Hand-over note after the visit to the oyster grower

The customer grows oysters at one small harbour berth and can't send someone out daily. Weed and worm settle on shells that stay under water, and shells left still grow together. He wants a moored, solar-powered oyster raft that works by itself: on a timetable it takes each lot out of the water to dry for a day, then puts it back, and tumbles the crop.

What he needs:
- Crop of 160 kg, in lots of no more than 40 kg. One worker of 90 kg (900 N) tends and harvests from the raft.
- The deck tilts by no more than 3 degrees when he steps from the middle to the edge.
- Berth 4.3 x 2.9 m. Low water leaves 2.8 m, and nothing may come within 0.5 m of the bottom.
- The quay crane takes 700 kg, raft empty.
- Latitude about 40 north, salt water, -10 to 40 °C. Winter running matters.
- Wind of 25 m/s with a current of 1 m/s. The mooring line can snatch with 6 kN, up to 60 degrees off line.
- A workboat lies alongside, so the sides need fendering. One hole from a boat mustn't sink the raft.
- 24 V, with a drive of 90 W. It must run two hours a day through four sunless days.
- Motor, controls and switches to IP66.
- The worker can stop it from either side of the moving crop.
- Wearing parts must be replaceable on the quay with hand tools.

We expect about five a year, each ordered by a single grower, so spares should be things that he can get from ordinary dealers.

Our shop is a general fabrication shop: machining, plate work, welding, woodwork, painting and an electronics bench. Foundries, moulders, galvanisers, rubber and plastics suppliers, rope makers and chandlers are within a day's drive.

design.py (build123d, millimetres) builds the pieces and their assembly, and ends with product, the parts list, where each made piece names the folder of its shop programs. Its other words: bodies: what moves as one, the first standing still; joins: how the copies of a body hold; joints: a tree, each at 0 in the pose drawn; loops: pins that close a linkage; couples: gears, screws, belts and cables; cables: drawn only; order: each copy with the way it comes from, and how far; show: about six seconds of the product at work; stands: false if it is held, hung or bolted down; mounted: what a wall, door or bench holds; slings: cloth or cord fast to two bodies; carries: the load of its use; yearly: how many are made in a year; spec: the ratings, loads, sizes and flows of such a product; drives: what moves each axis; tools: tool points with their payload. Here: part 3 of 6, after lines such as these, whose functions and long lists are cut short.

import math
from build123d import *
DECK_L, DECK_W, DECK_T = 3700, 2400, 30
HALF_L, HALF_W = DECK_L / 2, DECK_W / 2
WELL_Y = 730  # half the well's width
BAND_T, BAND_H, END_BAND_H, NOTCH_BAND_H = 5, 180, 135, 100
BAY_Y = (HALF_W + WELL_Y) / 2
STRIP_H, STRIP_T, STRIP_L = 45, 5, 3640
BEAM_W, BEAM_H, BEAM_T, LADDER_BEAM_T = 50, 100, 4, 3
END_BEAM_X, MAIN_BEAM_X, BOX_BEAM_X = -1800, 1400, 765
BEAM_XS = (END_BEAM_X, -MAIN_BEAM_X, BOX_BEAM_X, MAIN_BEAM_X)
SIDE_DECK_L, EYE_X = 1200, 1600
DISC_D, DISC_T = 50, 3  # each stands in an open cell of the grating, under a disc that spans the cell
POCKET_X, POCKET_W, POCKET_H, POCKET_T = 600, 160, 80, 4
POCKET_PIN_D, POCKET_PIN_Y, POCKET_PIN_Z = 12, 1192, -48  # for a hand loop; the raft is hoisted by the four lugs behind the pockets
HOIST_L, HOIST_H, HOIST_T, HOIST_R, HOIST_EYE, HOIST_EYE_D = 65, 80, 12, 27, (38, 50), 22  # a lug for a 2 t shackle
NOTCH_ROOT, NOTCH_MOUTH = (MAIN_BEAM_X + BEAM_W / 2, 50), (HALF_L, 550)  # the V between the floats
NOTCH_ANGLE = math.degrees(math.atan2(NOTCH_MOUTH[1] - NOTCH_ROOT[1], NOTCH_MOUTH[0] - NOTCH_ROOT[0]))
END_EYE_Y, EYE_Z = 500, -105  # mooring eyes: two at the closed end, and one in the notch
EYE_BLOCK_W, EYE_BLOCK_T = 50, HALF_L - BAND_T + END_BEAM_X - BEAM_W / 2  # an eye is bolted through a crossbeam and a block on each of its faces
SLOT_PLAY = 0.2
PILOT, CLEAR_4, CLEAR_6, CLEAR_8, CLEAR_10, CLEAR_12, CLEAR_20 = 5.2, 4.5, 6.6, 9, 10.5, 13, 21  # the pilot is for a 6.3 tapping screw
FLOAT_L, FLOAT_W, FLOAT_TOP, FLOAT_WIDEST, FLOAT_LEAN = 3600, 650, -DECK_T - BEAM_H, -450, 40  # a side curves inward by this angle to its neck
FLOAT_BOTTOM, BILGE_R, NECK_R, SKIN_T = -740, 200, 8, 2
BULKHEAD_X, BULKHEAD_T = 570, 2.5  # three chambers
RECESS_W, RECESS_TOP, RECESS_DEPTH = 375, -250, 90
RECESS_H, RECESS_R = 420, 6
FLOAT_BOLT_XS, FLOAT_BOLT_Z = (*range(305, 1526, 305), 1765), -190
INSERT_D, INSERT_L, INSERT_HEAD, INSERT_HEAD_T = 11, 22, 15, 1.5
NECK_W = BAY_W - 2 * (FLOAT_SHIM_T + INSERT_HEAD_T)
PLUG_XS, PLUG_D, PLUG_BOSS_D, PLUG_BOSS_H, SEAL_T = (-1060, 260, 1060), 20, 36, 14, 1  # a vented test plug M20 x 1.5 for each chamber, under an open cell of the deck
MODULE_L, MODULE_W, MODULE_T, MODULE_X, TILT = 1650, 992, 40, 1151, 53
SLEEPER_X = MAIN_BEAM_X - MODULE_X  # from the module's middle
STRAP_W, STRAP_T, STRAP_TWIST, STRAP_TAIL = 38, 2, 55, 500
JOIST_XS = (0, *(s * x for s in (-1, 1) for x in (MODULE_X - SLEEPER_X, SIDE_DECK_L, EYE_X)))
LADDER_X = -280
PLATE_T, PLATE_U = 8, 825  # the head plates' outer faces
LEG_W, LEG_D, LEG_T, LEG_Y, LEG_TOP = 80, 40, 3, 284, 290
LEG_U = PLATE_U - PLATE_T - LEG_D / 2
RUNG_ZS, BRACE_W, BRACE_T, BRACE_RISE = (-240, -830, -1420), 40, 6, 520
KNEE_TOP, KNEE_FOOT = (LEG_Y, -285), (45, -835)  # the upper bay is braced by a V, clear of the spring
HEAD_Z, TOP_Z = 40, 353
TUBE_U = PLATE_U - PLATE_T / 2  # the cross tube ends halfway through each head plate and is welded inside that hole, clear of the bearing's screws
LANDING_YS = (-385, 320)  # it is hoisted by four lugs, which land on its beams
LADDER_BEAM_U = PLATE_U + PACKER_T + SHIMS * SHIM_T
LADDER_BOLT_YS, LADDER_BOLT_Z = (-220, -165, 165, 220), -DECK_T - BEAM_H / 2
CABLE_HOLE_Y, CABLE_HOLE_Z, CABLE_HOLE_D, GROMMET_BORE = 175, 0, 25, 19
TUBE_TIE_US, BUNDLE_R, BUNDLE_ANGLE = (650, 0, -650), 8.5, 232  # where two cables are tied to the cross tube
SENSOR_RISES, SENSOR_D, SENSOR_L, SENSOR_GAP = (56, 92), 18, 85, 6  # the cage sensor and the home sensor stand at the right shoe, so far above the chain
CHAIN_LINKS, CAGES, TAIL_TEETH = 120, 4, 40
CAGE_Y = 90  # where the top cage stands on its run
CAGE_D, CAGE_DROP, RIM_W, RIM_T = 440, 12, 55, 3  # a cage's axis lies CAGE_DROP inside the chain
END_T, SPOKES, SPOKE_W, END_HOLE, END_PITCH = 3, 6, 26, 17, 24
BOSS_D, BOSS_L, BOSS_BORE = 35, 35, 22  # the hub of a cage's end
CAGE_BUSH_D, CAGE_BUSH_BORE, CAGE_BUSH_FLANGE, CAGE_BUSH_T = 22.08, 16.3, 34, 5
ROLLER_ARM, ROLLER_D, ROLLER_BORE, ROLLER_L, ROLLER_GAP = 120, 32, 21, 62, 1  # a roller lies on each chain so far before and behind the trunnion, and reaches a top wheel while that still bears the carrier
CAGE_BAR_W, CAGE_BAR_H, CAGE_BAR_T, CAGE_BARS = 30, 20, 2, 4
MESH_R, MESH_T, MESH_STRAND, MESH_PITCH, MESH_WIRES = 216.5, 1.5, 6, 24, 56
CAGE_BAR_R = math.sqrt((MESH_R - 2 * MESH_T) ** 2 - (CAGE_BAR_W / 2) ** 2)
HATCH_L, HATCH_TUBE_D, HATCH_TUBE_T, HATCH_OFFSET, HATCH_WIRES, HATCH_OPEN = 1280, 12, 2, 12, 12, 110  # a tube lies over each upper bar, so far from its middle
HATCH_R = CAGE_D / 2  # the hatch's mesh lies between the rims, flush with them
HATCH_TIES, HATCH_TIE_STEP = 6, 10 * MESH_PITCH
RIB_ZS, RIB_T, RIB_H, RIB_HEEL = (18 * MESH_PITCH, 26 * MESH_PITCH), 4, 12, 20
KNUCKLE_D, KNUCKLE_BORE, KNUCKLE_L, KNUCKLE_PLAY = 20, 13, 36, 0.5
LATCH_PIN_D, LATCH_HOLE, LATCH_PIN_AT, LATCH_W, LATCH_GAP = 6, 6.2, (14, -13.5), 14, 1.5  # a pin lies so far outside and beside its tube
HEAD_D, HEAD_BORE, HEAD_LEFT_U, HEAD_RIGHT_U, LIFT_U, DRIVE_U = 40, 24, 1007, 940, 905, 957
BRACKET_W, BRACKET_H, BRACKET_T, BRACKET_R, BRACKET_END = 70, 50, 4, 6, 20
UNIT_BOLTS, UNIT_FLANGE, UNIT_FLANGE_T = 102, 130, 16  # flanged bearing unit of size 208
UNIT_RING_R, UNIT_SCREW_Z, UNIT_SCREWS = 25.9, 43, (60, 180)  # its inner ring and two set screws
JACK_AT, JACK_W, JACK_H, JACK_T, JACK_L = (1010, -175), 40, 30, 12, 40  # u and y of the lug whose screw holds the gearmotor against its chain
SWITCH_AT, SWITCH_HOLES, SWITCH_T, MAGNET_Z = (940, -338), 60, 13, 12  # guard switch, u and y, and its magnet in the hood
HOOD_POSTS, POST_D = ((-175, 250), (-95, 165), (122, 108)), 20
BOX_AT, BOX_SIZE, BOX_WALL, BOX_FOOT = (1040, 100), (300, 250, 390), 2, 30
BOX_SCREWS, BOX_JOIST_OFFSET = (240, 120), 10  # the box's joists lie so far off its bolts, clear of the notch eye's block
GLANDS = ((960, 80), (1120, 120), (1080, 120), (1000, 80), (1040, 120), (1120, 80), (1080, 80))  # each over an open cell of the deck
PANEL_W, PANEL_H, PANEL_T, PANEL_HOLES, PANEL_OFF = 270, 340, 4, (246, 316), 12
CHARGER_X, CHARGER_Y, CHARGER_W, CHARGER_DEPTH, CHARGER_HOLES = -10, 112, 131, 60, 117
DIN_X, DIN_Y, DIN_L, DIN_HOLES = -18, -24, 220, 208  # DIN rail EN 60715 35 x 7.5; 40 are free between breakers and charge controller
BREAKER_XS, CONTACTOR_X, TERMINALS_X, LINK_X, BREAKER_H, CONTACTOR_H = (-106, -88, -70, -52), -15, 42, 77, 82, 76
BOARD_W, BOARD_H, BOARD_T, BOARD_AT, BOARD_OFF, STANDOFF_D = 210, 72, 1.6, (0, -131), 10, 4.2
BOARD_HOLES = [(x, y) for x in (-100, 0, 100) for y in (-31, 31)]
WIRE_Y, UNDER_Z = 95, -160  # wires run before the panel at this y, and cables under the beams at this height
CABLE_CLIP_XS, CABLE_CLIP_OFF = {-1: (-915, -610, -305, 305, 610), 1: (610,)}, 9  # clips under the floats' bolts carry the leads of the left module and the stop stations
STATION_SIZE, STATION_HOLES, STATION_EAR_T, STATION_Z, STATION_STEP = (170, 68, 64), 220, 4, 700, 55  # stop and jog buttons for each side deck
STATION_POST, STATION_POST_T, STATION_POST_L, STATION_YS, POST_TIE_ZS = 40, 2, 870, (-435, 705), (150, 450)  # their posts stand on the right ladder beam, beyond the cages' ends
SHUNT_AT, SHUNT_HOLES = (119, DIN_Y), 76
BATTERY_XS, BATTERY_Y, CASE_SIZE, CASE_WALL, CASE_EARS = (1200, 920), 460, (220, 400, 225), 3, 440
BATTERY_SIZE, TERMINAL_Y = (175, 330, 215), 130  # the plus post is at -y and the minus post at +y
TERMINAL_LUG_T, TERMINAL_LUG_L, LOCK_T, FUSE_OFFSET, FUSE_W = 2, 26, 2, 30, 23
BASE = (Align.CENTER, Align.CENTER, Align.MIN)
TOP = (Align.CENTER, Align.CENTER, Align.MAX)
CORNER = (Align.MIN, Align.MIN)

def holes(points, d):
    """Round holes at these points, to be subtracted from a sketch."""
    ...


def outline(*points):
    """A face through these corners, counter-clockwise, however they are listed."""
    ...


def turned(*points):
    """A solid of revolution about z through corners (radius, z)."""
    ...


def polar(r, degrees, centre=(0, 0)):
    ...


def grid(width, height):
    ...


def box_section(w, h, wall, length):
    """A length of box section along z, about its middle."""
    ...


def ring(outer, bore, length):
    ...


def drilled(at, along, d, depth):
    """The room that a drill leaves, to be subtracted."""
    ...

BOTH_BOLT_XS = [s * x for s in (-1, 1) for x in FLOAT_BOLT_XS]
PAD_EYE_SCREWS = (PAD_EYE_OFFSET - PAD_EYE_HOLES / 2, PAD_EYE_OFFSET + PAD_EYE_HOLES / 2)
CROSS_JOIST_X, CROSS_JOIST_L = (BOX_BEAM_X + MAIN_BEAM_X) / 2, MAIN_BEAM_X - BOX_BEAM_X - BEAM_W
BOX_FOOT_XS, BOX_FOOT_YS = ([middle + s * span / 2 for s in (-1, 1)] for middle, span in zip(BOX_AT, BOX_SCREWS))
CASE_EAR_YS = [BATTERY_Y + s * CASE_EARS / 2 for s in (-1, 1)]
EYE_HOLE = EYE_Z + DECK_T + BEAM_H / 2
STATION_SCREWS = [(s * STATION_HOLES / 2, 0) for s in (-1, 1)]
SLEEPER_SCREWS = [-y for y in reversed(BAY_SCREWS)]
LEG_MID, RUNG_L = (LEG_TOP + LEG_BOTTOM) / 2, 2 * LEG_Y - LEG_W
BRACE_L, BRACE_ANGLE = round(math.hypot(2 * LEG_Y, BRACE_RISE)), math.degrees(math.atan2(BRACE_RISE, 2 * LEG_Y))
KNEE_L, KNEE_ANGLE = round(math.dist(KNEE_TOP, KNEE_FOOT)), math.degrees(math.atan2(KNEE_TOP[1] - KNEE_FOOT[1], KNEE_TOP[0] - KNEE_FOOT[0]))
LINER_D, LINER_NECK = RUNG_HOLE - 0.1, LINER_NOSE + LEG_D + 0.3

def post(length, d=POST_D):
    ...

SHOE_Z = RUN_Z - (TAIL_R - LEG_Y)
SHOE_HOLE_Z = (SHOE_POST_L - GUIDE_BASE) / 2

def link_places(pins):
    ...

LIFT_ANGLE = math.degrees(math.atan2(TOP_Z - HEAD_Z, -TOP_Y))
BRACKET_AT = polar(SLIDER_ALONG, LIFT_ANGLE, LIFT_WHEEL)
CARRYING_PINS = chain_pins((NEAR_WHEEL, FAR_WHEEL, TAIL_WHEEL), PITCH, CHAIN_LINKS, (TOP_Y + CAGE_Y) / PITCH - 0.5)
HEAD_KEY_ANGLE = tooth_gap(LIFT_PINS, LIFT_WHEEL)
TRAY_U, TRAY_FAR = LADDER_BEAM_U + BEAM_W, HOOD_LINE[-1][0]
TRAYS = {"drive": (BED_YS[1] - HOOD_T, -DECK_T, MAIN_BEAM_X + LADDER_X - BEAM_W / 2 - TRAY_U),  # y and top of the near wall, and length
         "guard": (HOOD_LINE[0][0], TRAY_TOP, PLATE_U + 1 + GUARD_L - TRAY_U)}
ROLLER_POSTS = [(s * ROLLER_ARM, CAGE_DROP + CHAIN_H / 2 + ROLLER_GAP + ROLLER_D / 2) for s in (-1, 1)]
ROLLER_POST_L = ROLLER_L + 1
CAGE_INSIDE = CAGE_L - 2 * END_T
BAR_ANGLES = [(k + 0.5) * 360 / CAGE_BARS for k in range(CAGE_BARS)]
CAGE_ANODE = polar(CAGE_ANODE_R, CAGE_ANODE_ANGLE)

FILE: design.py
def make_cage_end():
    """A spoked wheel, with a lattice between its spokes."""
    steps, r = range(-10, 11), CAGE_D / 2 - RIM_T - SLOT_PLAY
    cells = [Vector(i * END_PITCH, j * END_PITCH).rotate(Axis.Z, 45) for i in steps for j in steps]
    spokes = [Vector(polar(1, 180 * k / (SPOKES / 2))) for k in range(SPOKES // 2)]
    cells = [p for p in cells if 72 < p.length < CAGE_BAR_R - CAGE_BAR_H - 10 and all(p.cross(s).length > SPOKE_W / 2 + END_HOLE / 3 for s in spokes)]
    cells = [p for p in cells if all((p - Vector(q)).length > POST_D + END_HOLE for q in ROLLER_POSTS)]
    with BuildPart() as end:
        with BuildSketch():
            Circle(r)
            with Locations(*cells):
                Rectangle(END_HOLE, END_HOLE, rotation=45, mode=Mode.SUBTRACT)
            add([holes([CAGE_ANODE], CLEAR_8), holes([(0, CAGE_DROP)], BOSS_D + 2 * SLOT_PLAY)], mode=Mode.SUBTRACT)
        extrude(amount=END_T)
    return end.part


def make_cage_boss():
    return ring(BOSS_D, BOSS_BORE, BOSS_L)


def make_cage_bush():
    """Water lubricates it. Its flange takes the cage's end thrust."""
    bore, r, length = CAGE_BUSH_BORE / 2, CAGE_BUSH_D / 2, BOSS_L + CAGE_BUSH_T
    with BuildPart() as bush:
        add(turned((bore, 0.5), (bore + 0.5, 0), (r - 0.5, 0), (r, 1.5), (r, BOSS_L), (CAGE_BUSH_FLANGE / 2, BOSS_L), (CAGE_BUSH_FLANGE / 2, length), (bore + 0.5, length), (bore, length - 0.5)))
    return bush.part


def make_roller_post():
    return post(ROLLER_POST_L)


def make_cage_roller():
    return ring(ROLLER_D, ROLLER_BORE, ROLLER_L)


def make_cage_bar():
    return box_section(CAGE_BAR_H, CAGE_BAR_W, CAGE_BAR_T, CAGE_INSIDE)


def mesh(radius, length, start, span):
    """Extruded mesh, rolled to the cage: straight strands inside, hoops outside."""
    step, hoops = 360 / MESH_WIRES, int(length / MESH_PITCH) // 2 * 2
    with BuildPart() as strand:
        with Locations((radius - 1.5 * MESH_T, 0, 0)):
            Box(MESH_T - 0.05, MESH_STRAND, length)
    with BuildPart() as hoop:
        with BuildSketch(Plane.XZ):
            with Locations((radius - MESH_T / 2, 0)):
                Rectangle(MESH_T, MESH_STRAND)
        revolve(axis=Axis.Z, revolution_arc=span - step / 2)
    return Part([*(Rot(0, 0, start + (k + 0.5) * step) * strand.part.solid() for k in range(round(span / step))),
                 *(Pos(0, 0, (k - (hoops - 1) / 2) * MESH_PITCH) * Rot(0, 0, start + step / 4) * hoop.part.solid() for k in range(hoops))])


def make_cage_mesh():
    return mesh(MESH_R, CAGE_INSIDE - 2, BAR_ANGLES[1], 360 - 360 / CAGE_BARS)


HATCH_SPAN = HATCH_WIRES * 360 / MESH_WIRES
LATCH_SIDE, HINGE_SIDE = (Rot(0, 0, a) * Pos(CAGE_BAR_R + KNUCKLE_D / 2, s * HATCH_OFFSET) for a, s in zip(BAR_ANGLES, (1, -1)))  # the tubes' axes, with x out of their bars

LATCH_AT = LATCH_SIDE * Pos(*LATCH_PIN_AT)


def make_cage_hatch():
    return mesh(HATCH_R, HATCH_L, 90 - HATCH_SPAN / 2, HATCH_SPAN)


def make_hatch_tube():
    return ring(HATCH_TUBE_D, HATCH_TUBE_D - 2 * HATCH_TUBE_T, HATCH_L)


def make_hatch_knuckle():
    """Welded on a bar; its wide bore doesn't bind with silt or growth."""
    return ring(KNUCKLE_D, KNUCKLE_BORE, KNUCKLE_L)


def make_hatch_rib():
    """An arch between the two tubes. Its foot rests on one bar when the hatch is shut, and its heel on the other when it stands open, past centre."""
    top, r = HATCH_R - 2 * MESH_T, KNUCKLE_D / 2
    eye = r - KNUCKLE_PLAY
    with BuildPart() as rib:
        with BuildSketch():
            Circle(top)
            Circle(top - RIB_H, mode=Mode.SUBTRACT)
            add(outline((0, 0), polar(CAGE_D, BAR_ANGLES[0] + 5), polar(CAGE_D, BAR_ANGLES[1] - 5)), mode=Mode.INTERSECT)
            for side, s in ((LATCH_SIDE, 1), (HINGE_SIDE, -1)):
                with Locations(side):
                    Circle(eye)
                    add(outline((-eye, 0), (-eye, s * KNUCKLE_D), (-r / 2, s * KNUCKLE_D), (eye, 0)))
            with Locations(HINGE_SIDE * Rot(0, 0, -HATCH_OPEN)):
                add(outline((-eye, 0), (-r, RIB_HEEL), (-r / 2, RIB_HEEL), (eye, 0)))
            with Locations(LATCH_SIDE):
                Rectangle(r, r, align=(Align.MAX, Align.CENTER))
                SlotCenterPoint([v / 2 for v in LATCH_PIN_AT], LATCH_PIN_AT, LATCH_W + 2)
            with Locations(LATCH_SIDE, HINGE_SIDE):
                Circle(HATCH_TUBE_D / 2 + 0.1, mode=Mode.SUBTRACT)
            with Locations(LATCH_AT):
                Circle(LATCH_HOLE / 2, mode=Mode.SUBTRACT)
        extrude(amount=RIB_T / 2, both=True)
    return rib.part


def make_latch_lug():
    """Welded on a bar beside a rib; a pin through both keeps the hatch shut."""
    with BuildPart() as lug:
        with BuildSketch():
            Circle(LATCH_W / 2)
            Rectangle(KNUCKLE_D / 2 + LATCH_PIN_AT[0], LATCH_W, align=(Align.MAX, Align.CENTER))
            Circle(LATCH_HOLE / 2, mode=Mode.SUBTRACT)
        extrude(amount=-RIB_T)
    return lug.part


def make_latch_pin():
    r = LATCH_PIN_D / 2
    with BuildPart() as pin:
        add(turned((0, -17), (r - 1, -17), (r, -16), (r, 0), (5, 0), (5, 2), (r, 2), (r, 10), (0, 10)))
        with Locations((0, 0, 18)):
            Torus(11, 0.75, rotation=(0, 90, 0))
    return pin.part


def make_hatch_ties():
    """Six ties that bind the hatch's mesh to a tube, by its outermost strand."""
    with BuildSketch() as bundle:
        with Locations(LATCH_SIDE):
            Circle(HATCH_TUBE_D / 2)
        with Locations(Rot(0, 0, 90 - HATCH_SPAN / 2 + 180 / MESH_WIRES) * Pos(HATCH_R - 1.5 * MESH_T, 0)):
            Rectangle(MESH_T, MESH_STRAND)
        make_hull()
    with BuildPart() as ties:
        with BuildSketch(*[Plane.XY.offset((k - (HATCH_TIES - 1) / 2) * HATCH_TIE_STEP) for k in range(HATCH_TIES)]):
            offset(bundle.sketch, 1.5)
            add(bundle.sketch, mode=Mode.SUBTRACT)
        extrude(amount=4, both=True)
    return ties.part


def make_cage_ties():
    """Five releasable ties that bind the mesh to a bar."""
    depth = MESH_R - MESH_T - CAGE_BAR_R + CAGE_BAR_H
    with BuildPart() as ties:
        with BuildSketch(*[Plane.XY.offset(12 * k * MESH_PITCH - 4) for k in range(-2, 3)]):
            with Locations((MESH_R - MESH_T - depth / 2, 0)):
                Rectangle(depth + 3, CAGE_BAR_W + 3.4)
                Rectangle(depth, CAGE_BAR_W + 0.4, mode=Mode.SUBTRACT)
        extrude(amount=8)
    return ties.part


# ================================================================ Electrics
BOX_W, BOX_D, BOX_H = BOX_SIZE
DOOR_T = 18
BOX_FLANGE, BOX_FLANGE_T = 13, 8  # round the opening
DOOR_HINGE_ZS, DOOR_OPEN, LEAF_L, LEAF_W, LEAF_T, LEAF_OFF = (-130, 130), 120, 50, 17, 3, 6  # two friction hinges on the left, with their axis so far off the wall
LEAF_SCREW_Y, LEAF_SCREW_ZS, LEAF_THREAD, LEAF_KNUCKLE = 11, (-17, 17), 10, 20
DOOR_AXIS = (-BOX_W / 2 - LEAF_OFF, DOOR_T - 1 - BOX_D / 2)
HINGE_SCREW_ZS = [z + dz for z in DOOR_HINGE_ZS for dz in LEAF_SCREW_ZS]
BOX_HINGE_HOLES = [(-BOX_W / 2, DOOR_AXIS[1] + LEAF_SCREW_Y, BOX_H / 2 + z) for z in HINGE_SCREW_ZS]
DOOR_HINGE_HOLES = [(-BOX_W / 2, z, LEAF_SCREW_Y - 1) for z in HINGE_SCREW_ZS]
DOOR_LATCH_AT, CAM_REACH, CAM_T, CAM_SQUARE, SPINDLE_D = (112, 0), 34, 4, 9, 14  # a quarter-turn latch, whose cam lies behind the flange
CAM_DEPTH = SEAL_T + DOOR_T + BOX_FLANGE_T
SIDE_GLAND = (25, 85)  # y and z
STOP_AT, SOUNDER_AT, ISOLATOR_AT, BUTTON_DEPTH, ISOLATOR_DEPTH, CONTROL_D = (-85, 120), (-15, 120), (-85, 30), 45, 50, 22  # on the door
BUTTONS = [(x, -50) for x in range(-85, 66, 50)]  # jog up, jog down, service, restart
CHARGER_SCREWS = [(CHARGER_X + s * CHARGER_HOLES / 2, CHARGER_Y + 50) for s in (-1, 1)]
DIN_SCREWS = [(DIN_X + s * DIN_HOLES / 2, DIN_Y) for s in (-1, 1)]
SHUNT_SCREWS = [(SHUNT_AT[0], SHUNT_AT[1] + s * SHUNT_HOLES / 2) for s in (-1, 1)]
BOARD_SCREWS = [(BOARD_AT[0] + x, BOARD_AT[1] + y) for x, y in BOARD_HOLES]


def make_control_box():
    """z = 0 is its underside; it opens toward -y."""
    front = -BOX_D / 2 + DOOR_T
    with BuildPart() as box:
        with BuildSketch(Plane.XZ.offset(-front)):
            with Locations((0, BOX_H / 2)):
                RectangleRounded(BOX_W, BOX_H, 5)
        extrude(amount=DOOR_T - BOX_D)
        with Locations((0, front + BOX_FLANGE_T, BOX_H / 2)):
            Box(BOX_W - 2 * BOX_WALL, BOX_D - DOOR_T - BOX_FLANGE_T - BOX_WALL, BOX_H - 2 * BOX_WALL - 2, align=(Align.CENTER, Align.MIN, Align.CENTER), mode=Mode.SUBTRACT)
            Box(BOX_W - 2 * BOX_FLANGE, 20, BOX_H - 40, mode=Mode.SUBTRACT)
        with Locations(*[(-BOX_W / 2, front, BOX_H / 2 + z) for z in DOOR_HINGE_ZS]):  # the hinges' screws end blind in these bosses
            Box(BOX_FLANGE, LEAF_W, LEAF_L, align=(Align.MIN, Align.MIN, Align.CENTER))
        add([drilled(p, (1, 0, 0), 4, LEAF_THREAD) for p in BOX_HINGE_HOLES], mode=Mode.SUBTRACT)
        add([drilled((x, BOX_D / 2 - BOX_WALL, BOX_H / 2 + z), (0, -1, 0), 14, PANEL_OFF) for x, z in grid(*PANEL_HOLES)])
        add([drilled((x, BOX_D / 2 - BOX_WALL, BOX_H / 2 + z), (0, -1, 0), 6, PANEL_OFF) for x, z in grid(*PANEL_HOLES)], mode=Mode.SUBTRACT)
        add([drilled((x, y, 0), (0, 0, 1), CLEAR_6, 4) for x, y in grid(*BOX_SCREWS)], mode=Mode.SUBTRACT)
        add([drilled((x - BOX_AT[0], y - BOX_AT[1], 0), (0, 0, 1), 20, 4) for x, y in GLANDS], mode=Mode.SUBTRACT)
        add(drilled((BOX_W / 2, SIDE_GLAND[0] - BOX_AT[1], SIDE_GLAND[1] - BOX_FOOT), (-1, 0, 0), 20, 4), mode=Mode.SUBTRACT)
    return box.part


def make_box_door():
    """A pan, with its rim on the gasket at z = 0."""
    with BuildPart() as door:
        with BuildSketch():
            RectangleRounded(BOX_W, BOX_H, 5)
        extrude(amount=DOOR_T - 2)
        chamfer(door.edges().group_by(Axis.Z)[-1], 1.5)
        Box(BOX_W - 34, BOX_H - 34, DOOR_T - 2 - BOX_WALL, align=BASE, mode=Mode.SUBTRACT)
        add([drilled(p, (1, 0, 0), 4, LEAF_THREAD) for p in DOOR_HINGE_HOLES], mode=Mode.SUBTRACT)
        add([drilled((*p, 0), (0, 0, 1), CONTROL_D + 0.3, DOOR_T) for p in (STOP_AT, SOUNDER_AT, ISOLATOR_AT, DOOR_LATCH_AT, *BUTTONS)], mode=Mode.SUBTRACT)
    return door.part


def make_door_gasket():
    with BuildPart() as gasket:
        with BuildSketch():
            RectangleRounded(BOX_W - 6, BOX_H - 6, 4)
            RectangleRounded(BOX_W - 32, BOX_H - 38, 3, mode=Mode.SUBTRACT)
        extrude(amount=2)
    return gasket.part


def make_box_foot():
    return ring(DISC_D, CLEAR_6, BOX_FOOT)


def hinge_leaf(side):
    """A leaf with its whole knuckle, about the axis z; it lies on a wall at +x, and reaches to this side in y."""
    with BuildPart() as leaf:
        with BuildSketch():
            Circle(LEAF_OFF - 0.5)
            with Locations((LEAF_OFF - LEAF_T / 2, side * LEAF_W / 2)):
                Rectangle(LEAF_T, LEAF_W)
        extrude(amount=LEAF_L / 2, both=True)
        add([drilled((0, side * LEAF_SCREW_Y, z), (1, 0, 0), CLEAR_4, LEAF_OFF) for z in LEAF_SCREW_ZS], mode=Mode.SUBTRACT)
    return leaf.part


def make_box_leaf():
    with BuildPart() as leaf:
        add(hinge_leaf(1))
        Cylinder(LEAF_OFF + 0.5, LEAF_KNUCKLE + 0.2, mode=Mode.SUBTRACT)
        Cylinder(2.5, LEAF_L)  # its pin
    return leaf.part


def make_door_leaf():
    with BuildPart() as leaf:
        add(hinge_leaf(-1))
        with Locations(*[(0, 0, s * (LEAF_L + LEAF_KNUCKLE) / 2) for s in (-1, 1)]):
            Cylinder(LEAF_OFF + 0.5, LEAF_L, mode=Mode.SUBTRACT)
        with Locations(Rot(0, 0, DOOR_OPEN)):  # this heel meets the other leaf when the door is wide open
            Box(LEAF_OFF - LEAF_T, LEAF_SCREW_Y + 2, LEAF_KNUCKLE, align=(Align.MIN, Align.MIN, Align.CENTER))
        Hole(2.55)
    return leaf.part


def make_door_latch():
    r, bore = CONTROL_D / 2, SPINDLE_D / 2 + 0.05
    with BuildPart() as housing:
        add(turned((bore, 0.1 - CAM_DEPTH), (r, 0.1 - CAM_DEPTH), (r, 0), (14.75, 0), (14.75, 2), (12, 4), (bore, 4)))
    return housing.part


def make_latch_knob():
    """A wing knob on a spindle, whose square end is tapped M6."""
    with BuildPart() as knob:
        add(turned((0, -CAM_DEPTH), (SPINDLE_D / 2, -CAM_DEPTH), (SPINDLE_D / 2, 4), (11, 4), (10, 9), (0, 9)))
        with BuildSketch(Plane.XY.offset(6)):
            SlotOverall(44, 7, rotation=90)
        extrude(amount=16)
        with Locations((0, 0, -CAM_DEPTH)):
            Box(CAM_SQUARE, CAM_SQUARE, CAM_T - 0.5, align=TOP)
        add(drilled((0, 0, -CAM_DEPTH - CAM_T), (0, 0, 1), 6, 14), mode=Mode.SUBTRACT)
    return knob.part


def make_latch_cam():
    with BuildPart() as cam:
        with BuildSketch():
            with Locations(((CAM_REACH - 10) / 2, 0)):
                SlotOverall(CAM_REACH + 10, 20)
        extrude(amount=CAM_T)
        chamfer(cam.edges().group_by(Axis.Z)[-1], 1.5)  # draws the door onto its gasket
        Box(CAM_SQUARE + 0.1, CAM_SQUARE + 0.1, CAM_T, align=BASE, mode=Mode.SUBTRACT)
    return cam.part


def make_sealing_washer():
    return ring(14, 6.3, SEAL_T)


def make_gland():
    with BuildPart() as gland:
        add(turned((0, -10), (10, -10), (10, 0), (11, 0), (11, 21), (8, 26), (0, 26)))
        with BuildSketch(Plane.XY, Plane.XY.offset(10)):
            RegularPolygon(12, 6, major_radius=False)
        extrude(amount=6)
        Hole(6.25)
    return gland.part


def make_gland_nut():
    return hexagon(26, 6, 20)


def make_panel():
    with BuildPart() as panel:
        with BuildSketch():
            RectangleRounded(PANEL_W, PANEL_H, 5)
            add(holes(grid(*PANEL_HOLES), CLEAR_6), mode=Mode.SUBTRACT)
            add(holes([*CHARGER_SCREWS, *DIN_SCREWS, *SHUNT_SCREWS], 4), mode=Mode.SUBTRACT)  # M4
            add(holes(BOARD_SCREWS, STANDOFF_D), mode=Mode.SUBTRACT)  # clinch standoffs
        extrude(amount=PANEL_T)
    return panel.part


def make_charge_controller():
    with BuildPart() as charger:
        with BuildSketch():
            RectangleRounded(CHARGER_W, 113, 4)
            add(holes([(s * CHARGER_HOLES / 2, 50) for s in (-1, 1)], 4.5), mode=Mode.SUBTRACT)
        extrude(amount=4)
        with BuildSketch():
            RectangleRounded(CHARGER_W - 2, 86, 6)
        extrude(amount=CHARGER_DEPTH)
        fillet(charger.edges().group_by(Axis.Z)[-1], 4)
        with Locations((0, -49, 4)):  # terminals for module, battery and load
            Box(64, 12, 18, align=BASE)
    return charger.part


def make_din_rail():
    with BuildPart() as rail:
        half = [(13.5, 0), (13.5, 6.5), (17.5, 6.5), (17.5, 7.5), (12.5, 7.5), (12.5, 1)]
        extrude(Plane.YZ * outline(*half, *((-y, z) for y, z in reversed(half))), DIN_L / 2, both=True)
        add([drilled((x - DIN_X, 0, 0), (0, 0, 1), 4.5, 1) for x, _ in DIN_SCREWS], mode=Mode.SUBTRACT)
    return rail.part


def din_device(width, height, depth):
    """A housing that clips over the rail's two lips."""
    with BuildPart() as device:
        with Locations((0, 0, 4)):
            Box(width, height, depth * 0.65, align=BASE)
            Box(width, 45, depth, align=BASE)
            Box(width, 34, 3.5, align=BASE, mode=Mode.SUBTRACT)
        with Locations((0, 0, 6.5)):
            Box(width, 35, 1, align=BASE, mode=Mode.SUBTRACT)
        with Locations((0, 0, 4 + depth)):  # its toggle or indicator
            Box(width * 0.6, 8, 6, align=BASE)
    return device.part


def make_breaker():
    return din_device(17.5, BREAKER_H, 66)


def make_contactor():
    return din_device(45, CONTACTOR_H, 82)


def make_terminal_block():
    return din_device(60, 58, 44)


def make_link_terminal():
    return din_device(8, 58, 44)


def make_shunt():
    """An insulating base, and a block on it with two studs."""
    with BuildPart() as block:
        with BuildSketch():
            RectangleRounded(26, SHUNT_HOLES + 12, 4)
            add(holes([(0, s * SHUNT_HOLES / 2) for s in (-1, 1)], CLEAR_4), mode=Mode.SUBTRACT)
        extrude(amount=4)
        Box(22, 60, 14, align=BASE)
        with Locations((0, -20, 14), (0, 20, 14)):
            Cylinder(6.5, 7, align=BASE)
            Cylinder(4, 14, align=BASE)
    return block.part


def make_control_board():
    with BuildPart() as board:
        with BuildSketch():
            Rectangle(BOARD_W, BOARD_H)
            add(holes(BOARD_HOLES, 3.2), mode=Mode.SUBTRACT)
        extrude(amount=BOARD_T)
    return board.part


def panel_button(*head):
    """A button for a 22 mm panel hole: its head, its threaded barrel."""
    r = CONTROL_D / 2
    with BuildPart() as button:
        add(turned((0, -BUTTON_DEPTH), (r - 1, -BUTTON_DEPTH), (r - 1, -14), (r, -14), (r, 0), (14.75, 0), *head))
    return button.part


MUSHROOM = ((14.75, 11), (10, 11), (10, 20), (20, 20), (20, 31), (15, 37), (0, 39))


def make_stop_button():
    return panel_button(*MUSHROOM)


def make_push_button():
    return panel_button((14.75, 8), (13, 10), (10, 10), (10, 13), (0, 13))


def make_sounder():
    return panel_button((14.75, 12), (12, 18), (0, 20))


STATION_W, STATION_H, STATION_D = STATION_SIZE
STATION_GLAND_L = 16


def make_station_case():
    """Its back lies on z = 0, and x points up. A jog button stands above the stop button and one below it, and the gland points down."""
    with BuildPart() as case:
        with BuildSketch():
            RectangleRounded(STATION_W, STATION_H, 6)
        extrude(amount=STATION_D)
        fillet(case.edges().group_by(Axis.Z)[-1], 3)
        with BuildSketch():
            SlotCenterToCenter(STATION_HOLES, 20)
            add(holes(STATION_SCREWS, CLEAR_6), mode=Mode.SUBTRACT)
        extrude(amount=STATION_EAR_T)
        for d, height in ((29.5, 8), (20, 13)):
            extrude(Pos(0, 0, STATION_D) * holes([(s * STATION_STEP, 0) for s in (-1, 1)], d), height)
        add(drilled((-STATION_W / 2, 0, STATION_D / 2), (-1, 0, 0), 22, STATION_GLAND_L))
    return case.part


def make_station_mushroom():
    with BuildPart() as button:
        add(Pos(0, 0, STATION_D) * turned((0, 0), (14.75, 0), *MUSHROOM))
    return button.part


def make_isolator():
    """Its neck and key pass through the door from behind, and its shoulder squeezes a seal against the door."""
    with BuildPart() as switch:
        add(turned((0, -ISOLATOR_DEPTH), (24, -ISOLATOR_DEPTH), (24, -BOX_WALL - SEAL_T), (CONTROL_D / 2, -BOX_WALL - SEAL_T), (CONTROL_D / 2, 10), (0, 10)))
        with BuildSketch(Plane.XY.offset(10)):
            SlotOverall(CONTROL_D - 2, 7)
        extrude(amount=24)
    return switch.part


def make_panel_nut():
    return hexagon(27, 5, CONTROL_D)


def make_panel_seal():
    return ring(29, CONTROL_D, SEAL_T)


def make_sealing_ring():
    return ring(24, PLUG_D, SEAL_T)


def make_proximity_sensor():
    with BuildPart() as sensor:
        add(turned((0, 0), (SENSOR_D / 2, 0), (SENSOR_D / 2, SENSOR_L - 12), (6, SENSOR_L - 12), (6, SENSOR_L), (0, SENSOR_L)))
    return sensor.part


def make_sensor_nut():
    return hexagon(24, 4, SENSOR_D)


def switch_body(hole):
    with BuildPart() as body:
        with BuildSketch():
            RectangleRounded(SWITCH_HOLES + 18, 25, 3)
            add(holes([(s * SWITCH_HOLES / 2, 0) for s in (-1, 1)], hole), mode=Mode.SUBTRACT)
        extrude(amount=SWITCH_T)
    return body.part


def make_guard_switch():
    return switch_body(CLEAR_4)


def make_guard_magnet():
    return switch_body(4)  # M4


def make_cable_clip():
    """A cushioned P-clip, with its bolt hole at the origin."""
    with BuildPart() as clip:
        with BuildSketch(Plane.YZ):
            with Locations((-9, 0)):
                Rectangle(UNDER_Z - FLOAT_BOLT_Z + 10, 1, align=CORNER)
            with Locations((UNDER_Z - FLOAT_BOLT_Z, CABLE_CLIP_OFF)):
                Circle(CABLE_CLIP_OFF - 0.5)
                Circle(6.5, mode=Mode.SUBTRACT)
        extrude(amount=8, both=True)
        add(drilled((0, 0, 0), (0, 0, 1), 8.4, 1), mode=Mode.SUBTRACT)
    return clip.part


CASE_W, CASE_L, CASE_H = CASE_SIZE
CASE_FLOOR, LID_SKIRT, LID_TOP, TERMINAL_X = 6, 25, 25, 55
BATTERY_POSTS = [(TERMINAL_X, s * TERMINAL_Y, BATTERY_SIZE[2] + 8) for s in (-1, 1)]
TERMINAL_TOP = CASE_FLOOR + BATTERY_POSTS[0][2]


def make_battery_case():
    with BuildPart() as case:
        with BuildSketch():
            RectangleRounded(CASE_W, CASE_L, 12)
        extrude(amount=CASE_H)
        with BuildSketch():
            SlotCenterToCenter(CASE_EARS, 24, rotation=90)
            add(holes([(0, s * CASE_EARS / 2) for s in (-1, 1)], CLEAR_6), mode=Mode.SUBTRACT)
        extrude(amount=CASE_FLOOR)
        with BuildSketch(Plane.XY.offset(CASE_FLOOR)):
            RectangleRounded(CASE_W - 2 * CASE_WALL, CASE_L - 2 * CASE_WALL, 9)
        extrude(amount=CASE_H, mode=Mode.SUBTRACT)
        with BuildSketch(Plane.XY.offset(CASE_FLOOR)):  # a kerb round the battery
            Rectangle(BATTERY_SIZE[0] + 8.4, BATTERY_SIZE[1] + 8.4)
            Rectangle(BATTERY_SIZE[0] + 0.4, BATTERY_SIZE[1] + 0.4, mode=Mode.SUBTRACT)
        extrude(amount=25)
        Box(CASE_W, STRAP_W + 2, STRAP_T + 0.5, align=BASE, mode=Mode.SUBTRACT)  # the strap passes under here
    return case.part


def make_battery_lid():
    """z = 0 is the case's rim. Two hoods at +x cover the terminals, and let the leads out downward."""
    with BuildPart() as lid:
        for inset, mode in ((0, Mode.ADD), (CASE_WALL, Mode.SUBTRACT)):
            with BuildSketch(Plane.XY.offset(-LID_SKIRT)):
                RectangleRounded(CASE_W + 7 - 2 * inset, CASE_L + 7 - 2 * inset, 15 - inset)
            extrude(amount=LID_SKIRT + (0 if inset else CASE_WALL), mode=mode)
            with BuildSketch():
                RectangleRounded(CASE_W - 6 - 2 * inset, CASE_L - 6 - 2 * inset, 15 - inset)
            extrude(amount=LID_TOP - inset, taper=15, mode=mode)
            for y in (-TERMINAL_Y, TERMINAL_Y):
                hood = outline(*((y + s * (w - inset), z) for s, w, z in ((-1, 62, -LID_SKIRT), (-1, 62, 10), (-1, 30, 60 - inset), (1, 30, 60 - inset), (1, 62, 10), (1, 62, -LID_SKIRT))))
                extrude(Plane.YZ.offset(TERMINAL_X - 35 + inset) * hood, CASE_W / 2 + 60 - TERMINAL_X - 2 * inset, mode=mode)
        with Locations(*[(0, y, LID_TOP - CASE_WALL) for y in (-40, 40)]):  # two ribs hold the battery down
            Box(140, CASE_WALL, CASE_H + LID_TOP - CASE_WALL - CASE_FLOOR - BATTERY_SIZE[2], align=TOP)
    return lid.part


def make_battery():
    with BuildPart() as battery:
        with BuildSketch():
            RectangleRounded(*BATTERY_SIZE[:2], 8)
        extrude(amount=BATTERY_SIZE[2])
        with Locations(*BATTERY_POSTS):  # tapped M8
            Cylinder(11, 8, align=TOP)
            Cylinder(4, 12, align=TOP, mode=Mode.SUBTRACT)
    return battery.part


def make_cable_lug():
    with BuildPart() as lug:
        with BuildSketch():
            Circle(7.5)
            Rectangle(TERMINAL_LUG_L / 2 + 2, 8, align=(Align.MIN, Align.CENTER))
            Circle(4.2, mode=Mode.SUBTRACT)
        extrude(amount=TERMINAL_LUG_T)
        add(drilled((TERMINAL_LUG_L / 2, 0, 4), (1, 0, 0), 7.6, TERMINAL_LUG_L / 2))  # its barrel, crimped
    return lug.part


def make_main_fuse():
    """A cube fuse on a short bar, bolted straight to the bank's plus terminal."""
    with BuildPart() as fuse:
        with BuildSketch():
            with Locations((0, FUSE_OFFSET / 2)):
                SlotCenterToCenter(FUSE_OFFSET, 20, rotation=90)
            Circle(4.2, mode=Mode.SUBTRACT)
        extrude(amount=TERMINAL_LUG_T)
        with Locations((0, FUSE_OFFSET, TERMINAL_LUG_T)):
            Box(FUSE_W, FUSE_W, 18, align=BASE)
    return fuse.part


def make_battery_strap():
    w, top = CASE_W / 2 + 3.5, CASE_H + LID_TOP
    half = [(CASE_W / 2, STRAP_T + 0.5), (w, CASE_H - LID_SKIRT), (w, CASE_H + CASE_WALL), (CASE_W / 2 - 9.5, top)]
    with BuildPart() as strap:
        with BuildSketch(Plane.XZ):
            add(outline(*half, *((-x, z) for x, z in reversed(half))))
            offset(amount=STRAP_T)
            add(outline(*half, *((-x, z) for x, z in reversed(half))), mode=Mode.SUBTRACT)
        extrude(amount=STRAP_W / 2, both=True)
    return strap.part


# ================================================================ Standard fasteners, all stainless A4
# A screw that has no lock nut or lock washer is set with threadlocker, which also keeps it off the aluminium
HEX = {6: (10, 4), 8: (13, 5.3), 10: (16, 6.4), 12: (18, 7.5), 16: (24, 10), 20: (30, 12.5)}  # across flats, head height
NUT = {6: (5.2, 7), 8: (6.8, 9.2), 10: (8.4, 11.4), 12: (10.8, 14.4), 16: (14.8, 19.6), 20: (18, 24)}  # height, and with a nylon insert
THREAD = {3: 0.5, 4: 0.7, 5: 0.8, 6: 1, 8: 1.25, 10: 1.5, 12: 1.75, 16: 2, 20: 2.5}


def hexagon(flats, height, bore=0):
    with BuildPart() as part:
        with BuildSketch():
            RegularPolygon(flats / 2, 6, major_radius=False)
            if bore:
                Circle(bore / 2, mode=Mode.SUBTRACT)
        extrude(amount=height)
    return part.part


def hex_bolt(d, length):
    with BuildPart() as bolt:
        add(hexagon(*HEX[d]))
        Cylinder(d / 2, length, align=TOP)
    return bolt.part


def socket_screw(d, length, head_d=0, head_h=0):
    with BuildPart() as screw:
        Cylinder(d / 2, length, align=TOP)
        if head_d:
            Cylinder(head_d / 2, head_h, align=BASE)
        add(Pos(0, 0, head_h - d / 2) * hexagon(0.8 * d if head_d else d / 2, d / 2), mode=Mode.SUBTRACT)
    return screw.part


def lock_nut(d):
    with BuildPart() as nut:
        add(hexagon(HEX[d][0], NUT[d][0], d))
        add(turned((d / 2, NUT[d][0]), (0.47 * HEX[d][0], NUT[d][0]), (0.4 * HEX[d][0], NUT[d][1]), (d / 2, NUT[d][1])))
    return nut.part


def tapping_screw(length):
    with BuildPart() as screw:
        add(turned((0, -length), (0.65, -length), (3.15, 5 - length), (3.15, 0), (6, 0), (6, 3), (4, 5.2), (0, 5.2)))
        with Locations((0, 0, 5.2)):
            Box(6, 1.2, 2.5, align=TOP, mode=Mode.SUBTRACT)
            Box(1.2, 6, 2.5, align=TOP, mode=Mode.SUBTRACT)
    return screw.part


# ================================================================ Where each copy lies, what moves with what, and the order of assembly
PLACES, BODIES, JOINS, ORDER = {}, {"raft": []}, [], []
X, Y, Z = Vector(1, 0, 0), Vector(0, 1, 0), Vector(0, 0, 1)
SIDES = (-1, 1)
CAGE_LINKS = link_places(CARRYING_PINS)[::CHAIN_LINKS // CAGES]
DECK_Z = CAGE_D / 2 - min((link * Pos(0, -CAGE_DROP)).position.Y for link in CAGE_LINKS)  # the deck above the lowest cage


def point(x, y, z):
    return [x, y, z + DECK_Z]


def at(x, y, z, z_dir=Z, x_dir=None):
    """A place in the raft, with the directions of the piece's z and x."""
    return Plane(origin=point(x, y, z), z_dir=z_dir, x_dir=x_dir or (Y if abs(Vector(z_dir).X) > 0.9 else X)).location


def outboard(side, u, y=0, z=0, turn=0):
    """A place on the ladder's left (-1) or right side: the piece's z points outward, and its x lies turn degrees up from +y."""
    return at(LADDER_X + side * u, y, z, side * X, Vector(0, *polar(1, turn)))


def inboard(side, u, y=0, z=0):
    return outboard(side, u, y, z) * Rot(180, 0, 0)


def put(name, *places, body="raft"):
    """Places copies of a piece, and gives their names."""
    first = len(PLACES.setdefault(name, []))
    PLACES[name] += places
    names = [f"{name}-{first + k + 1}" for k in range(len(places))]
    BODIES.setdefault(body, []).extend(names)
    return names


def join(how, these, those):
    JOINS.extend([a, b, how] for a in these for b in those)


def pair(how, these, those):
    JOINS.extend([a, b, how] for a, b in zip(these, those))


def step(names, way=None, travel=100, **more):
    return {"put": names, **({"from": [round(v, 5) for v in way], "travel": travel} if way else {}), **more}


def step_along(names, *moves):
    """A way in of several straight moves, from the place outward."""
    return {"put": names, "path": [[round(v, 3) for v in move] for move in moves]}


def group(name, steps, way, travel):
    return [{"group": name, "steps": steps}, step(["@" + name], way, travel)]


def normal(place):
    return Plane(place).z_dir


# ---- Deck frame: one TIG weldment
crossbeams = [put(name, at(x, 0, -DECK_T - BEAM_H / 2, -Y))[0] for name, x in zip(("End beam", "Sleeper beam", "Crossbeam", "Notch beam"), BEAM_XS)]
inner_bands = put("Inner band", *[at(0, s * (WELL_Y + BAND_T / 2) + BAND_T / 2, 0, -Y) for s in SIDES])
ladder_beams = put("Ladder beam", *[at(LADDER_X + s * (LADDER_BEAM_U + BEAM_W / 2), 0, LADDER_BOLT_Z, -Y) for s in SIDES])
drive_bed = put("Drive bed", at(LADDER_X, 0, -DECK_T + PLATE_T, -Z, -X))
jack = at(LADDER_X - JACK_AT[0], JACK_AT[1], PLATE_T - DECK_T + JACK_H / 2, Y)
jack_lug = put("Jack lug", jack)
box_joists = put("Box joist", *[at(CROSS_JOIST_X, y + BOX_JOIST_OFFSET, -DECK_T, X, -Y) for y in BOX_FOOT_YS])
battery_joists = put("Battery joist", *[at(CROSS_JOIST_X, y, -DECK_T, X, -Y) for y in CASE_EAR_YS])
drive_tray, guard_tray = put("Drive tray", at(LADDER_X - TRAY_U - TRAYS["drive"][2], 0, 0, X)), put("Guard tray", at(LADDER_X + TRAY_U, 0, 0, X))
tray_end = put("Tray end", at(LADDER_X + TRAY_U + TRAYS["guard"][2], 0, 0, X))
join("weld", crossbeams + ladder_beams, inner_bands)
join("weld", drive_bed + drive_tray, [ladder_beams[0], crossbeams[1]])
join("weld", jack_lug, drive_bed)
join("weld", guard_tray, ladder_beams[1:] + tray_end)
join("weld", box_joists + battery_joists, crossbeams[2:])
ORDER += [step(inner_bands), step(crossbeams + ladder_beams, Z, 250), step(drive_tray + guard_tray + box_joists + battery_joists, Z, 120), step(tray_end, Z, 120), step(drive_bed, Z), step(jack_lug, Z)]
for s, beam in zip(SIDES, ladder_beams):
    sleeves = put("Beam sleeve", *[outboard(s, LADDER_BEAM_U, y, LADDER_BOLT_Z) for y in LADDER_BOLT_YS])
    join("weld", sleeves, [beam])
    ORDER.append(step(sleeves, -s * X))
side_bands, pull_loops, BEARERS = [], [], {}
for s, inner_band in zip(SIDES, inner_bands):
    kinds = {MODULE_X - SLEEPER_X: "Sleeper joist"} if s < 0 else {EYE_X: "Eye joist"}
    joists = [put(kinds.get(abs(x), "Joist"), at(x, s * BAY_Y, -DECK_T, s * Y, s * X))[0] for x in JOIST_XS]
    BEARERS[s] = dict(zip((*JOIST_XS, *BEAM_XS), joists + crossbeams))
    pockets = put("Lifting pocket", *[at(x, s * (BAY_Y + BAND_T / 2), -DECK_T - POCKET_H / 2, s * Y, -s * X) for x in (-POCKET_X, POCKET_X)])
    pins = put("Pocket pin", *[at(x, s * POCKET_PIN_Y, POCKET_PIN_Z, X) for x in (-POCKET_X, POCKET_X)])
    lugs = put("Lifting lug", *[at(k * (POCKET_X + (POCKET_W - POCKET_T) / 2), s * WELL_Y, -DECK_T - HOIST_H, -s * X, -s * Y) for k in SIDES])
    band = put("Side band", at(0, s * (HALF_W - BAND_T), 0, s * Y, -s * X))
    short_band = put("Short band", at(HALF_L - BAND_T / 2 - s * BAND_T / 2, 0, 0, s * X, s * Y))
    notch_band = put("Notch band", at(NOTCH_ROOT[0], s * NOTCH_ROOT[1], -DECK_T - NOTCH_BAND_H / 2, s * Z, Vector(polar(1, s * NOTCH_ANGLE))))
    join("weld", joists + pockets, band + [inner_band])
    join("weld", crossbeams, band)
    pair("weld", pins, pockets)
    join("weld", lugs, [inner_band])
    join("weld", short_band, band + notch_band + [inner_band])
    join("weld", notch_band, crossbeams[3:])
    ORDER += [step(joists + pockets, Z), step(pins, s * Y), step(lugs, -s * Y), step(band, s * Y), step(short_band, X), step(notch_band, Z, 150)]
    side_bands += band
    if s < 0:
        pull_loops = put("Pull loop", *[at(x, -POCKET_PIN_Y, POCKET_PIN_Z, X, Vector(0, -0.8, -0.6)) for x in (-POCKET_X + 25, POCKET_X + 55)])
        pair("tie", pull_loops, pins)
end_band = put("End band", at(-HALF_L, 0, 0, X))
EYES = [(END_BEAM_X, -END_EYE_Y), (END_BEAM_X, END_EYE_Y), (MAIN_BEAM_X, 0)]
eye_steps = []
for x, y in EYES:
    out = math.copysign(1, x) * X
    beam = at(x, y, EYE_Z, out, math.copysign(1, x) * Y)
    front, back = (beam * Rot(0, turn, 0) * Pos(0, 0, BEAM_W / 2 + EYE_BLOCK_T) for turn in (0, 180))
    blocks = put("Eye block", front * Pos(0, -EYE_HOLE), back * Pos(0, -EYE_HOLE))
    join("weld", blocks, [BEARERS[1][x]])
    if x < 0:
        join("weld", blocks[:1], end_band)
    ORDER += [step(blocks[:1], out), step(blocks[1:], -Z)]
    eye_steps += [step(put("Mooring eye", front * Pos(0, 0, BAND_T * (x < 0))), out, 150), step(put("Washer M20", back), -out, 50), step(put("Lock nut M20", back * Pos(0, 0, 3)), -out, 50)]
join("weld", end_band, side_bands + inner_bands)
STATION_POSTS = [at(LADDER_X + LADDER_BEAM_U + BEAM_W / 2, y, -DECK_T, Z, way) for y, way in zip(STATION_YS, (-Y, -X))]  # x points to where the worker stands
station_posts = put("Station post", *STATION_POSTS)
join("weld", station_posts, ladder_beams[1:])

ORDER += [step(end_band, -X), step(station_posts, Z), step(pull_loops, in_place="tied"), *eye_steps]

# ---- Rivet nuts under the sleepers, pad eyes, control box and batteries
BOX_FEET, CASE_BOLTS = ([(x, y) for y in ys for x in xs] for xs, ys in ((BOX_FOOT_XS, BOX_FOOT_YS), (BATTERY_XS, CASE_EAR_YS)))
nut_points = BOX_FEET + CASE_BOLTS
deck_nuts = put("Deck nut", *[at(*p, -DECK_T) for p in nut_points])
pair("crimp", deck_nuts, [name for name in box_joists + battery_joists for _ in SIDES])
for side, x, ys in [*((-1, s * MODULE_X + k * SLEEPER_X, SLEEPER_SCREWS) for s in SIDES for k in SIDES), *((1, s * EYE_X, [BAY_Y + y for y in PAD_EYE_SCREWS]) for s in SIDES)]:
    nuts = put("Deck nut", *[at(x, y, -DECK_T) for y in ys])
    join("crimp", nuts, [BEARERS[side][x]])
    deck_nuts += nuts
    nut_points += [(x, y) for y in ys]
ORDER.append(step(deck_nuts, Z, 30))

# ---- Floats: welded airtight, and bolted between the bands
for s in SIDES:
    y = s * BAY_Y
    shells = put("Float shell", *[at(0, y, 0, Z, k * X) for k in SIDES])
    lids = [put(name, at(0, y, FLOAT_TOP - SKIN_T, Z, k * X))[0] for name, k in (("End lid", -1), ("Float lid", 1), ("End lid", 1))]
    plates = put("Bulkhead", *[at(k * BULKHEAD_X, y, 0, k * X, k * Y) for k in SIDES])
    steps = [step(shells[:1]), step(shells[1:], Y), step(plates, X, FLOAT_L)]
    for k in SIDES:
        x = k * (FLOAT_L / 2 - BULKHEAD_T)
        end, recess = put("Float end", at(x, y, 0, k * X, k * Y)), at(x - k * RECESS_DEPTH, y, RECESS_TOP - RECESS_H, Z, -k * Y)
        wall, shelves = put("Recess wall", recess), put("Recess shelf", recess * Pos(0, 0, -SKIN_T), recess * Pos(0, 0, RECESS_H))
        join("weld", shelves, wall + end)
        join("weld", wall, end)
        steps += group(end[0].lower(), [step(end), step(wall, -k * X), step(shelves, -k * X)], k * X, 120)
        plates = plates + end
    vents = [at(x, y, FLOAT_TOP + PLUG_BOSS_H) for x in PLUG_XS]
    bosses = put("Plug boss", *[p * Pos(0, 0, -PLUG_BOSS_H) for p in vents])
    join("weld", plates + lids, shells)
    join("weld", shells[:1], shells[1:])
    join("weld", lids[1:2], plates[:2] + lids[::2])
    pair("weld", 2 * lids[::2], plates)
    pair("weld", lids, bosses)
    steps += [step(lids[1:2], Z), step(lids[::2], Z), step(bosses, Z), step(put("Sealing ring", *vents), Z, 20), step(put("Test plug", *[p * Pos(0, 0, SEAL_T) for p in vents]), Z, 30)]
    shim_steps = []
    for face, shell in zip(SIDES, shells):
        seats = [at(x, y + face * NECK_W / 2, FLOAT_BOLT_Z, face * Y, -face * X) for x in BOTH_BOLT_XS]
        inserts, shims = put("Float insert", *seats), put("Float shim", *[p * Pos(0, 0, INSERT_HEAD_T) for p in seats])
        join("crimp", inserts, [shell])
        steps.append(step(inserts, face * Y, 40))
        shim_steps += [step([name for name, x in zip(shims, BOTH_BOLT_XS) if abs(x) > MAIN_BEAM_X], Z, 200),
                       *[step_along([name for name, x in zip(shims, BOTH_BOLT_XS) if 0 < k * x < MAIN_BEAM_X], k * X * 100, Z * 200) for k in SIDES]]
    ORDER += [*group(f"float {s}", steps, -Z, 200), *shim_steps]
    seats = [at(x, s * (WELL_Y - (x in CABLE_CLIP_XS[s])), FLOAT_BOLT_Z, -s * Y) for x in BOTH_BOLT_XS]
    ORDER += [step_along(put("Cable clip", *[at(x, s * WELL_Y, FLOAT_BOLT_Z, -s * Y, s * X) for x in CABLE_CLIP_XS[s]]), -s * Y * 200, -Z * 700),
              step(put("Clamp strip", at(0, s * HALF_W, FLOAT_BOLT_Z, s * Y)), s * Y, 150),
              step(put("Bolt M8x30", *[at(x, s * (HALF_W + STRIP_T), FLOAT_BOLT_Z, s * Y) for x in BOTH_BOLT_XS]), s * Y, 40),
              step(put("Large washer M8", *seats), -s * Y, 30), step(put("Bolt M8x25", *[p * Pos(0, 0, 2) for p in seats]), -s * Y, 40)]

# ---- Ladder: two side frames on the cross tube, one weldment
cross_tube = put("Cross tube", outboard(1, -TUBE_U, 0, HEAD_Z))
ladder, chain_guides, lowest_rungs, grommets, liner_steps = [step(cross_tube)], [], [], [], []
for s in SIDES:
    out = s * X
    head_plate = put("Head plate", at(LADDER_X + s * (PLATE_U - PLATE_T), 0, 0, out, s * Y))
    tail_plate = put("Tail plate", at(LADDER_X + s * (PLATE_U - PLATE_T), 0, 0, out, s * Y))
    legs = put("Leg", *[at(LADDER_X + s * LEG_U, y, LEG_MID, Z, out) for y in (-LEG_Y, LEG_Y)])
    rungs = put("Rung", *[at(LADDER_X + s * LEG_U, 0, z, -Y) for z in RUNG_ZS])
    brace_u, knee = PLATE_U - PLATE_T + BRACE_T / 2, (Vector(KNEE_TOP) + Vector(KNEE_FOOT)) / 2
    braces = put("Brace", outboard(s, brace_u, 0, sum(RUNG_ZS[1:]) / 2, -BRACE_ANGLE))
    knees = put("Knee brace", *[outboard(s, brace_u, k * knee.X, knee.Y, k * KNEE_ANGLE) for k in SIDES])
    posts = put("Hood post" if s < 0 else "Guard post", *[outboard(s, PLATE_U, *p) for p in HOOD_POSTS])
    lugs = put("Lifting lug", *[at(LADDER_X + s * PLATE_U, y, -DECK_T, -s * Y, out) for y in LANDING_YS])
    bracket = put("Slider bracket", outboard(s, PLATE_U + BRACKET_H, *BRACKET_AT, LIFT_ANGLE + 90) * Rot(180, 0, 0))
    shoe_post = put("Shoe post", at(LADDER_X + s * LEG_U, CAGE_Y, SHOE_Z - SHOE_HOLE_Z, Z, out))
    join("weld", head_plate + tail_plate + rungs + braces, legs)
    join("weld", head_plate, cross_tube + posts + lugs + bracket + shoe_post)
    pair("weld", knees, legs)
    join("weld", knees, rungs[1:2])
    steps = [step(legs), step(rungs, out), step(head_plate + tail_plate + braces + knees, out), step(posts + lugs + bracket, out), step(shoe_post, -out)]
    if s > 0:
        sensor_plate = put("Sensor plate", outboard(s, PLATE_U - PLATE_T))
        join("weld", sensor_plate, head_plate + shoe_post)
        steps.append(step(sensor_plate, out))
    ladder += group(f"side frame {s}", steps, out, 100)
    liners = put("Rung bush", *[at(LADDER_X + s * LEG_U, 0, z + LEG_D / 2 - LINER_NECK) for z in RUNG_ZS])
    pair("snap", liners, rungs)
    liner_steps.append(step_along(liners, Z * 60, -out * 120, Y * 500))
    grommet = put("Grommet", outboard(s, PLATE_U, s * CABLE_HOLE_Y, CABLE_HOLE_Z))
    join("snap", grommet, head_plate)
    grommets.append(step(grommet, out, 20))
    lowest_rungs += rungs[-1:]
ladder_tie, tube_ties = put("Ladder tie", outboard(1, 0, 0, RUNG_ZS[-1])), put("Tube tie", *[outboard(1, u, 0, HEAD_Z) for u in TUBE_TIE_US])
join("weld", ladder_tie, lowest_rungs)
join("tie", tube_ties, cross_tube)
ladder += [step(ladder_tie, -Z, 60), *liner_steps]

# ---- A1, the head shaft, in two flanged bearing units
head_shaft = put("Head shaft", outboard(1, 0, 0, HEAD_Z, HEAD_KEY_ANGLE), body="head shaft")
ladder.append(step(head_shaft, -X, 2000))
for s in SIDES:
    place = at(LADDER_X + s * PLATE_U, 0, HEAD_Z, s * X, s * Y)
    inner_ring = put("Bearing unit inner ring", place, body="head shaft")
    unit_bolts = [(y, HEAD_Z + z) for y, z in grid(UNIT_BOLTS, UNIT_BOLTS)]
    ladder += [step(put("Bearing unit housing", place) + inner_ring, s * X, 200),
               *[step_along(put("Cap screw M12x40", *[inboard(s, PLATE_U - PLATE_T, *p) for p in unit_bolts if k * p[0] > 0]), -s * X * 100, k * Y * 500) for k in SIDES],
               step(put("Lock nut M12", *[outboard(s, PLATE_U + UNIT_FLANGE_T, *p) for p in unit_bolts]), s * X, 30)]
    for angle in UNIT_SCREWS:
        screw = place * Rot(0, 0, angle) * Pos(HEAD_D / 2 + 8, 0, UNIT_SCREW_Z) * Rot(0, 90, 0)
        ladder.append(step(put("Set screw M8x8", screw, body="head shaft"), normal(screw), 20))

# ---- Top wheels: each is welded to a stub shaft, and built up at the bench with its two bearings and housing; the near ones are driven
HAND = {-1: "left", 1: "right"}
WHEELS, PINIONS, LIFT_SPROCKETS, LIFT_CHAINS, CHAINS = {}, {}, {}, {}, {}
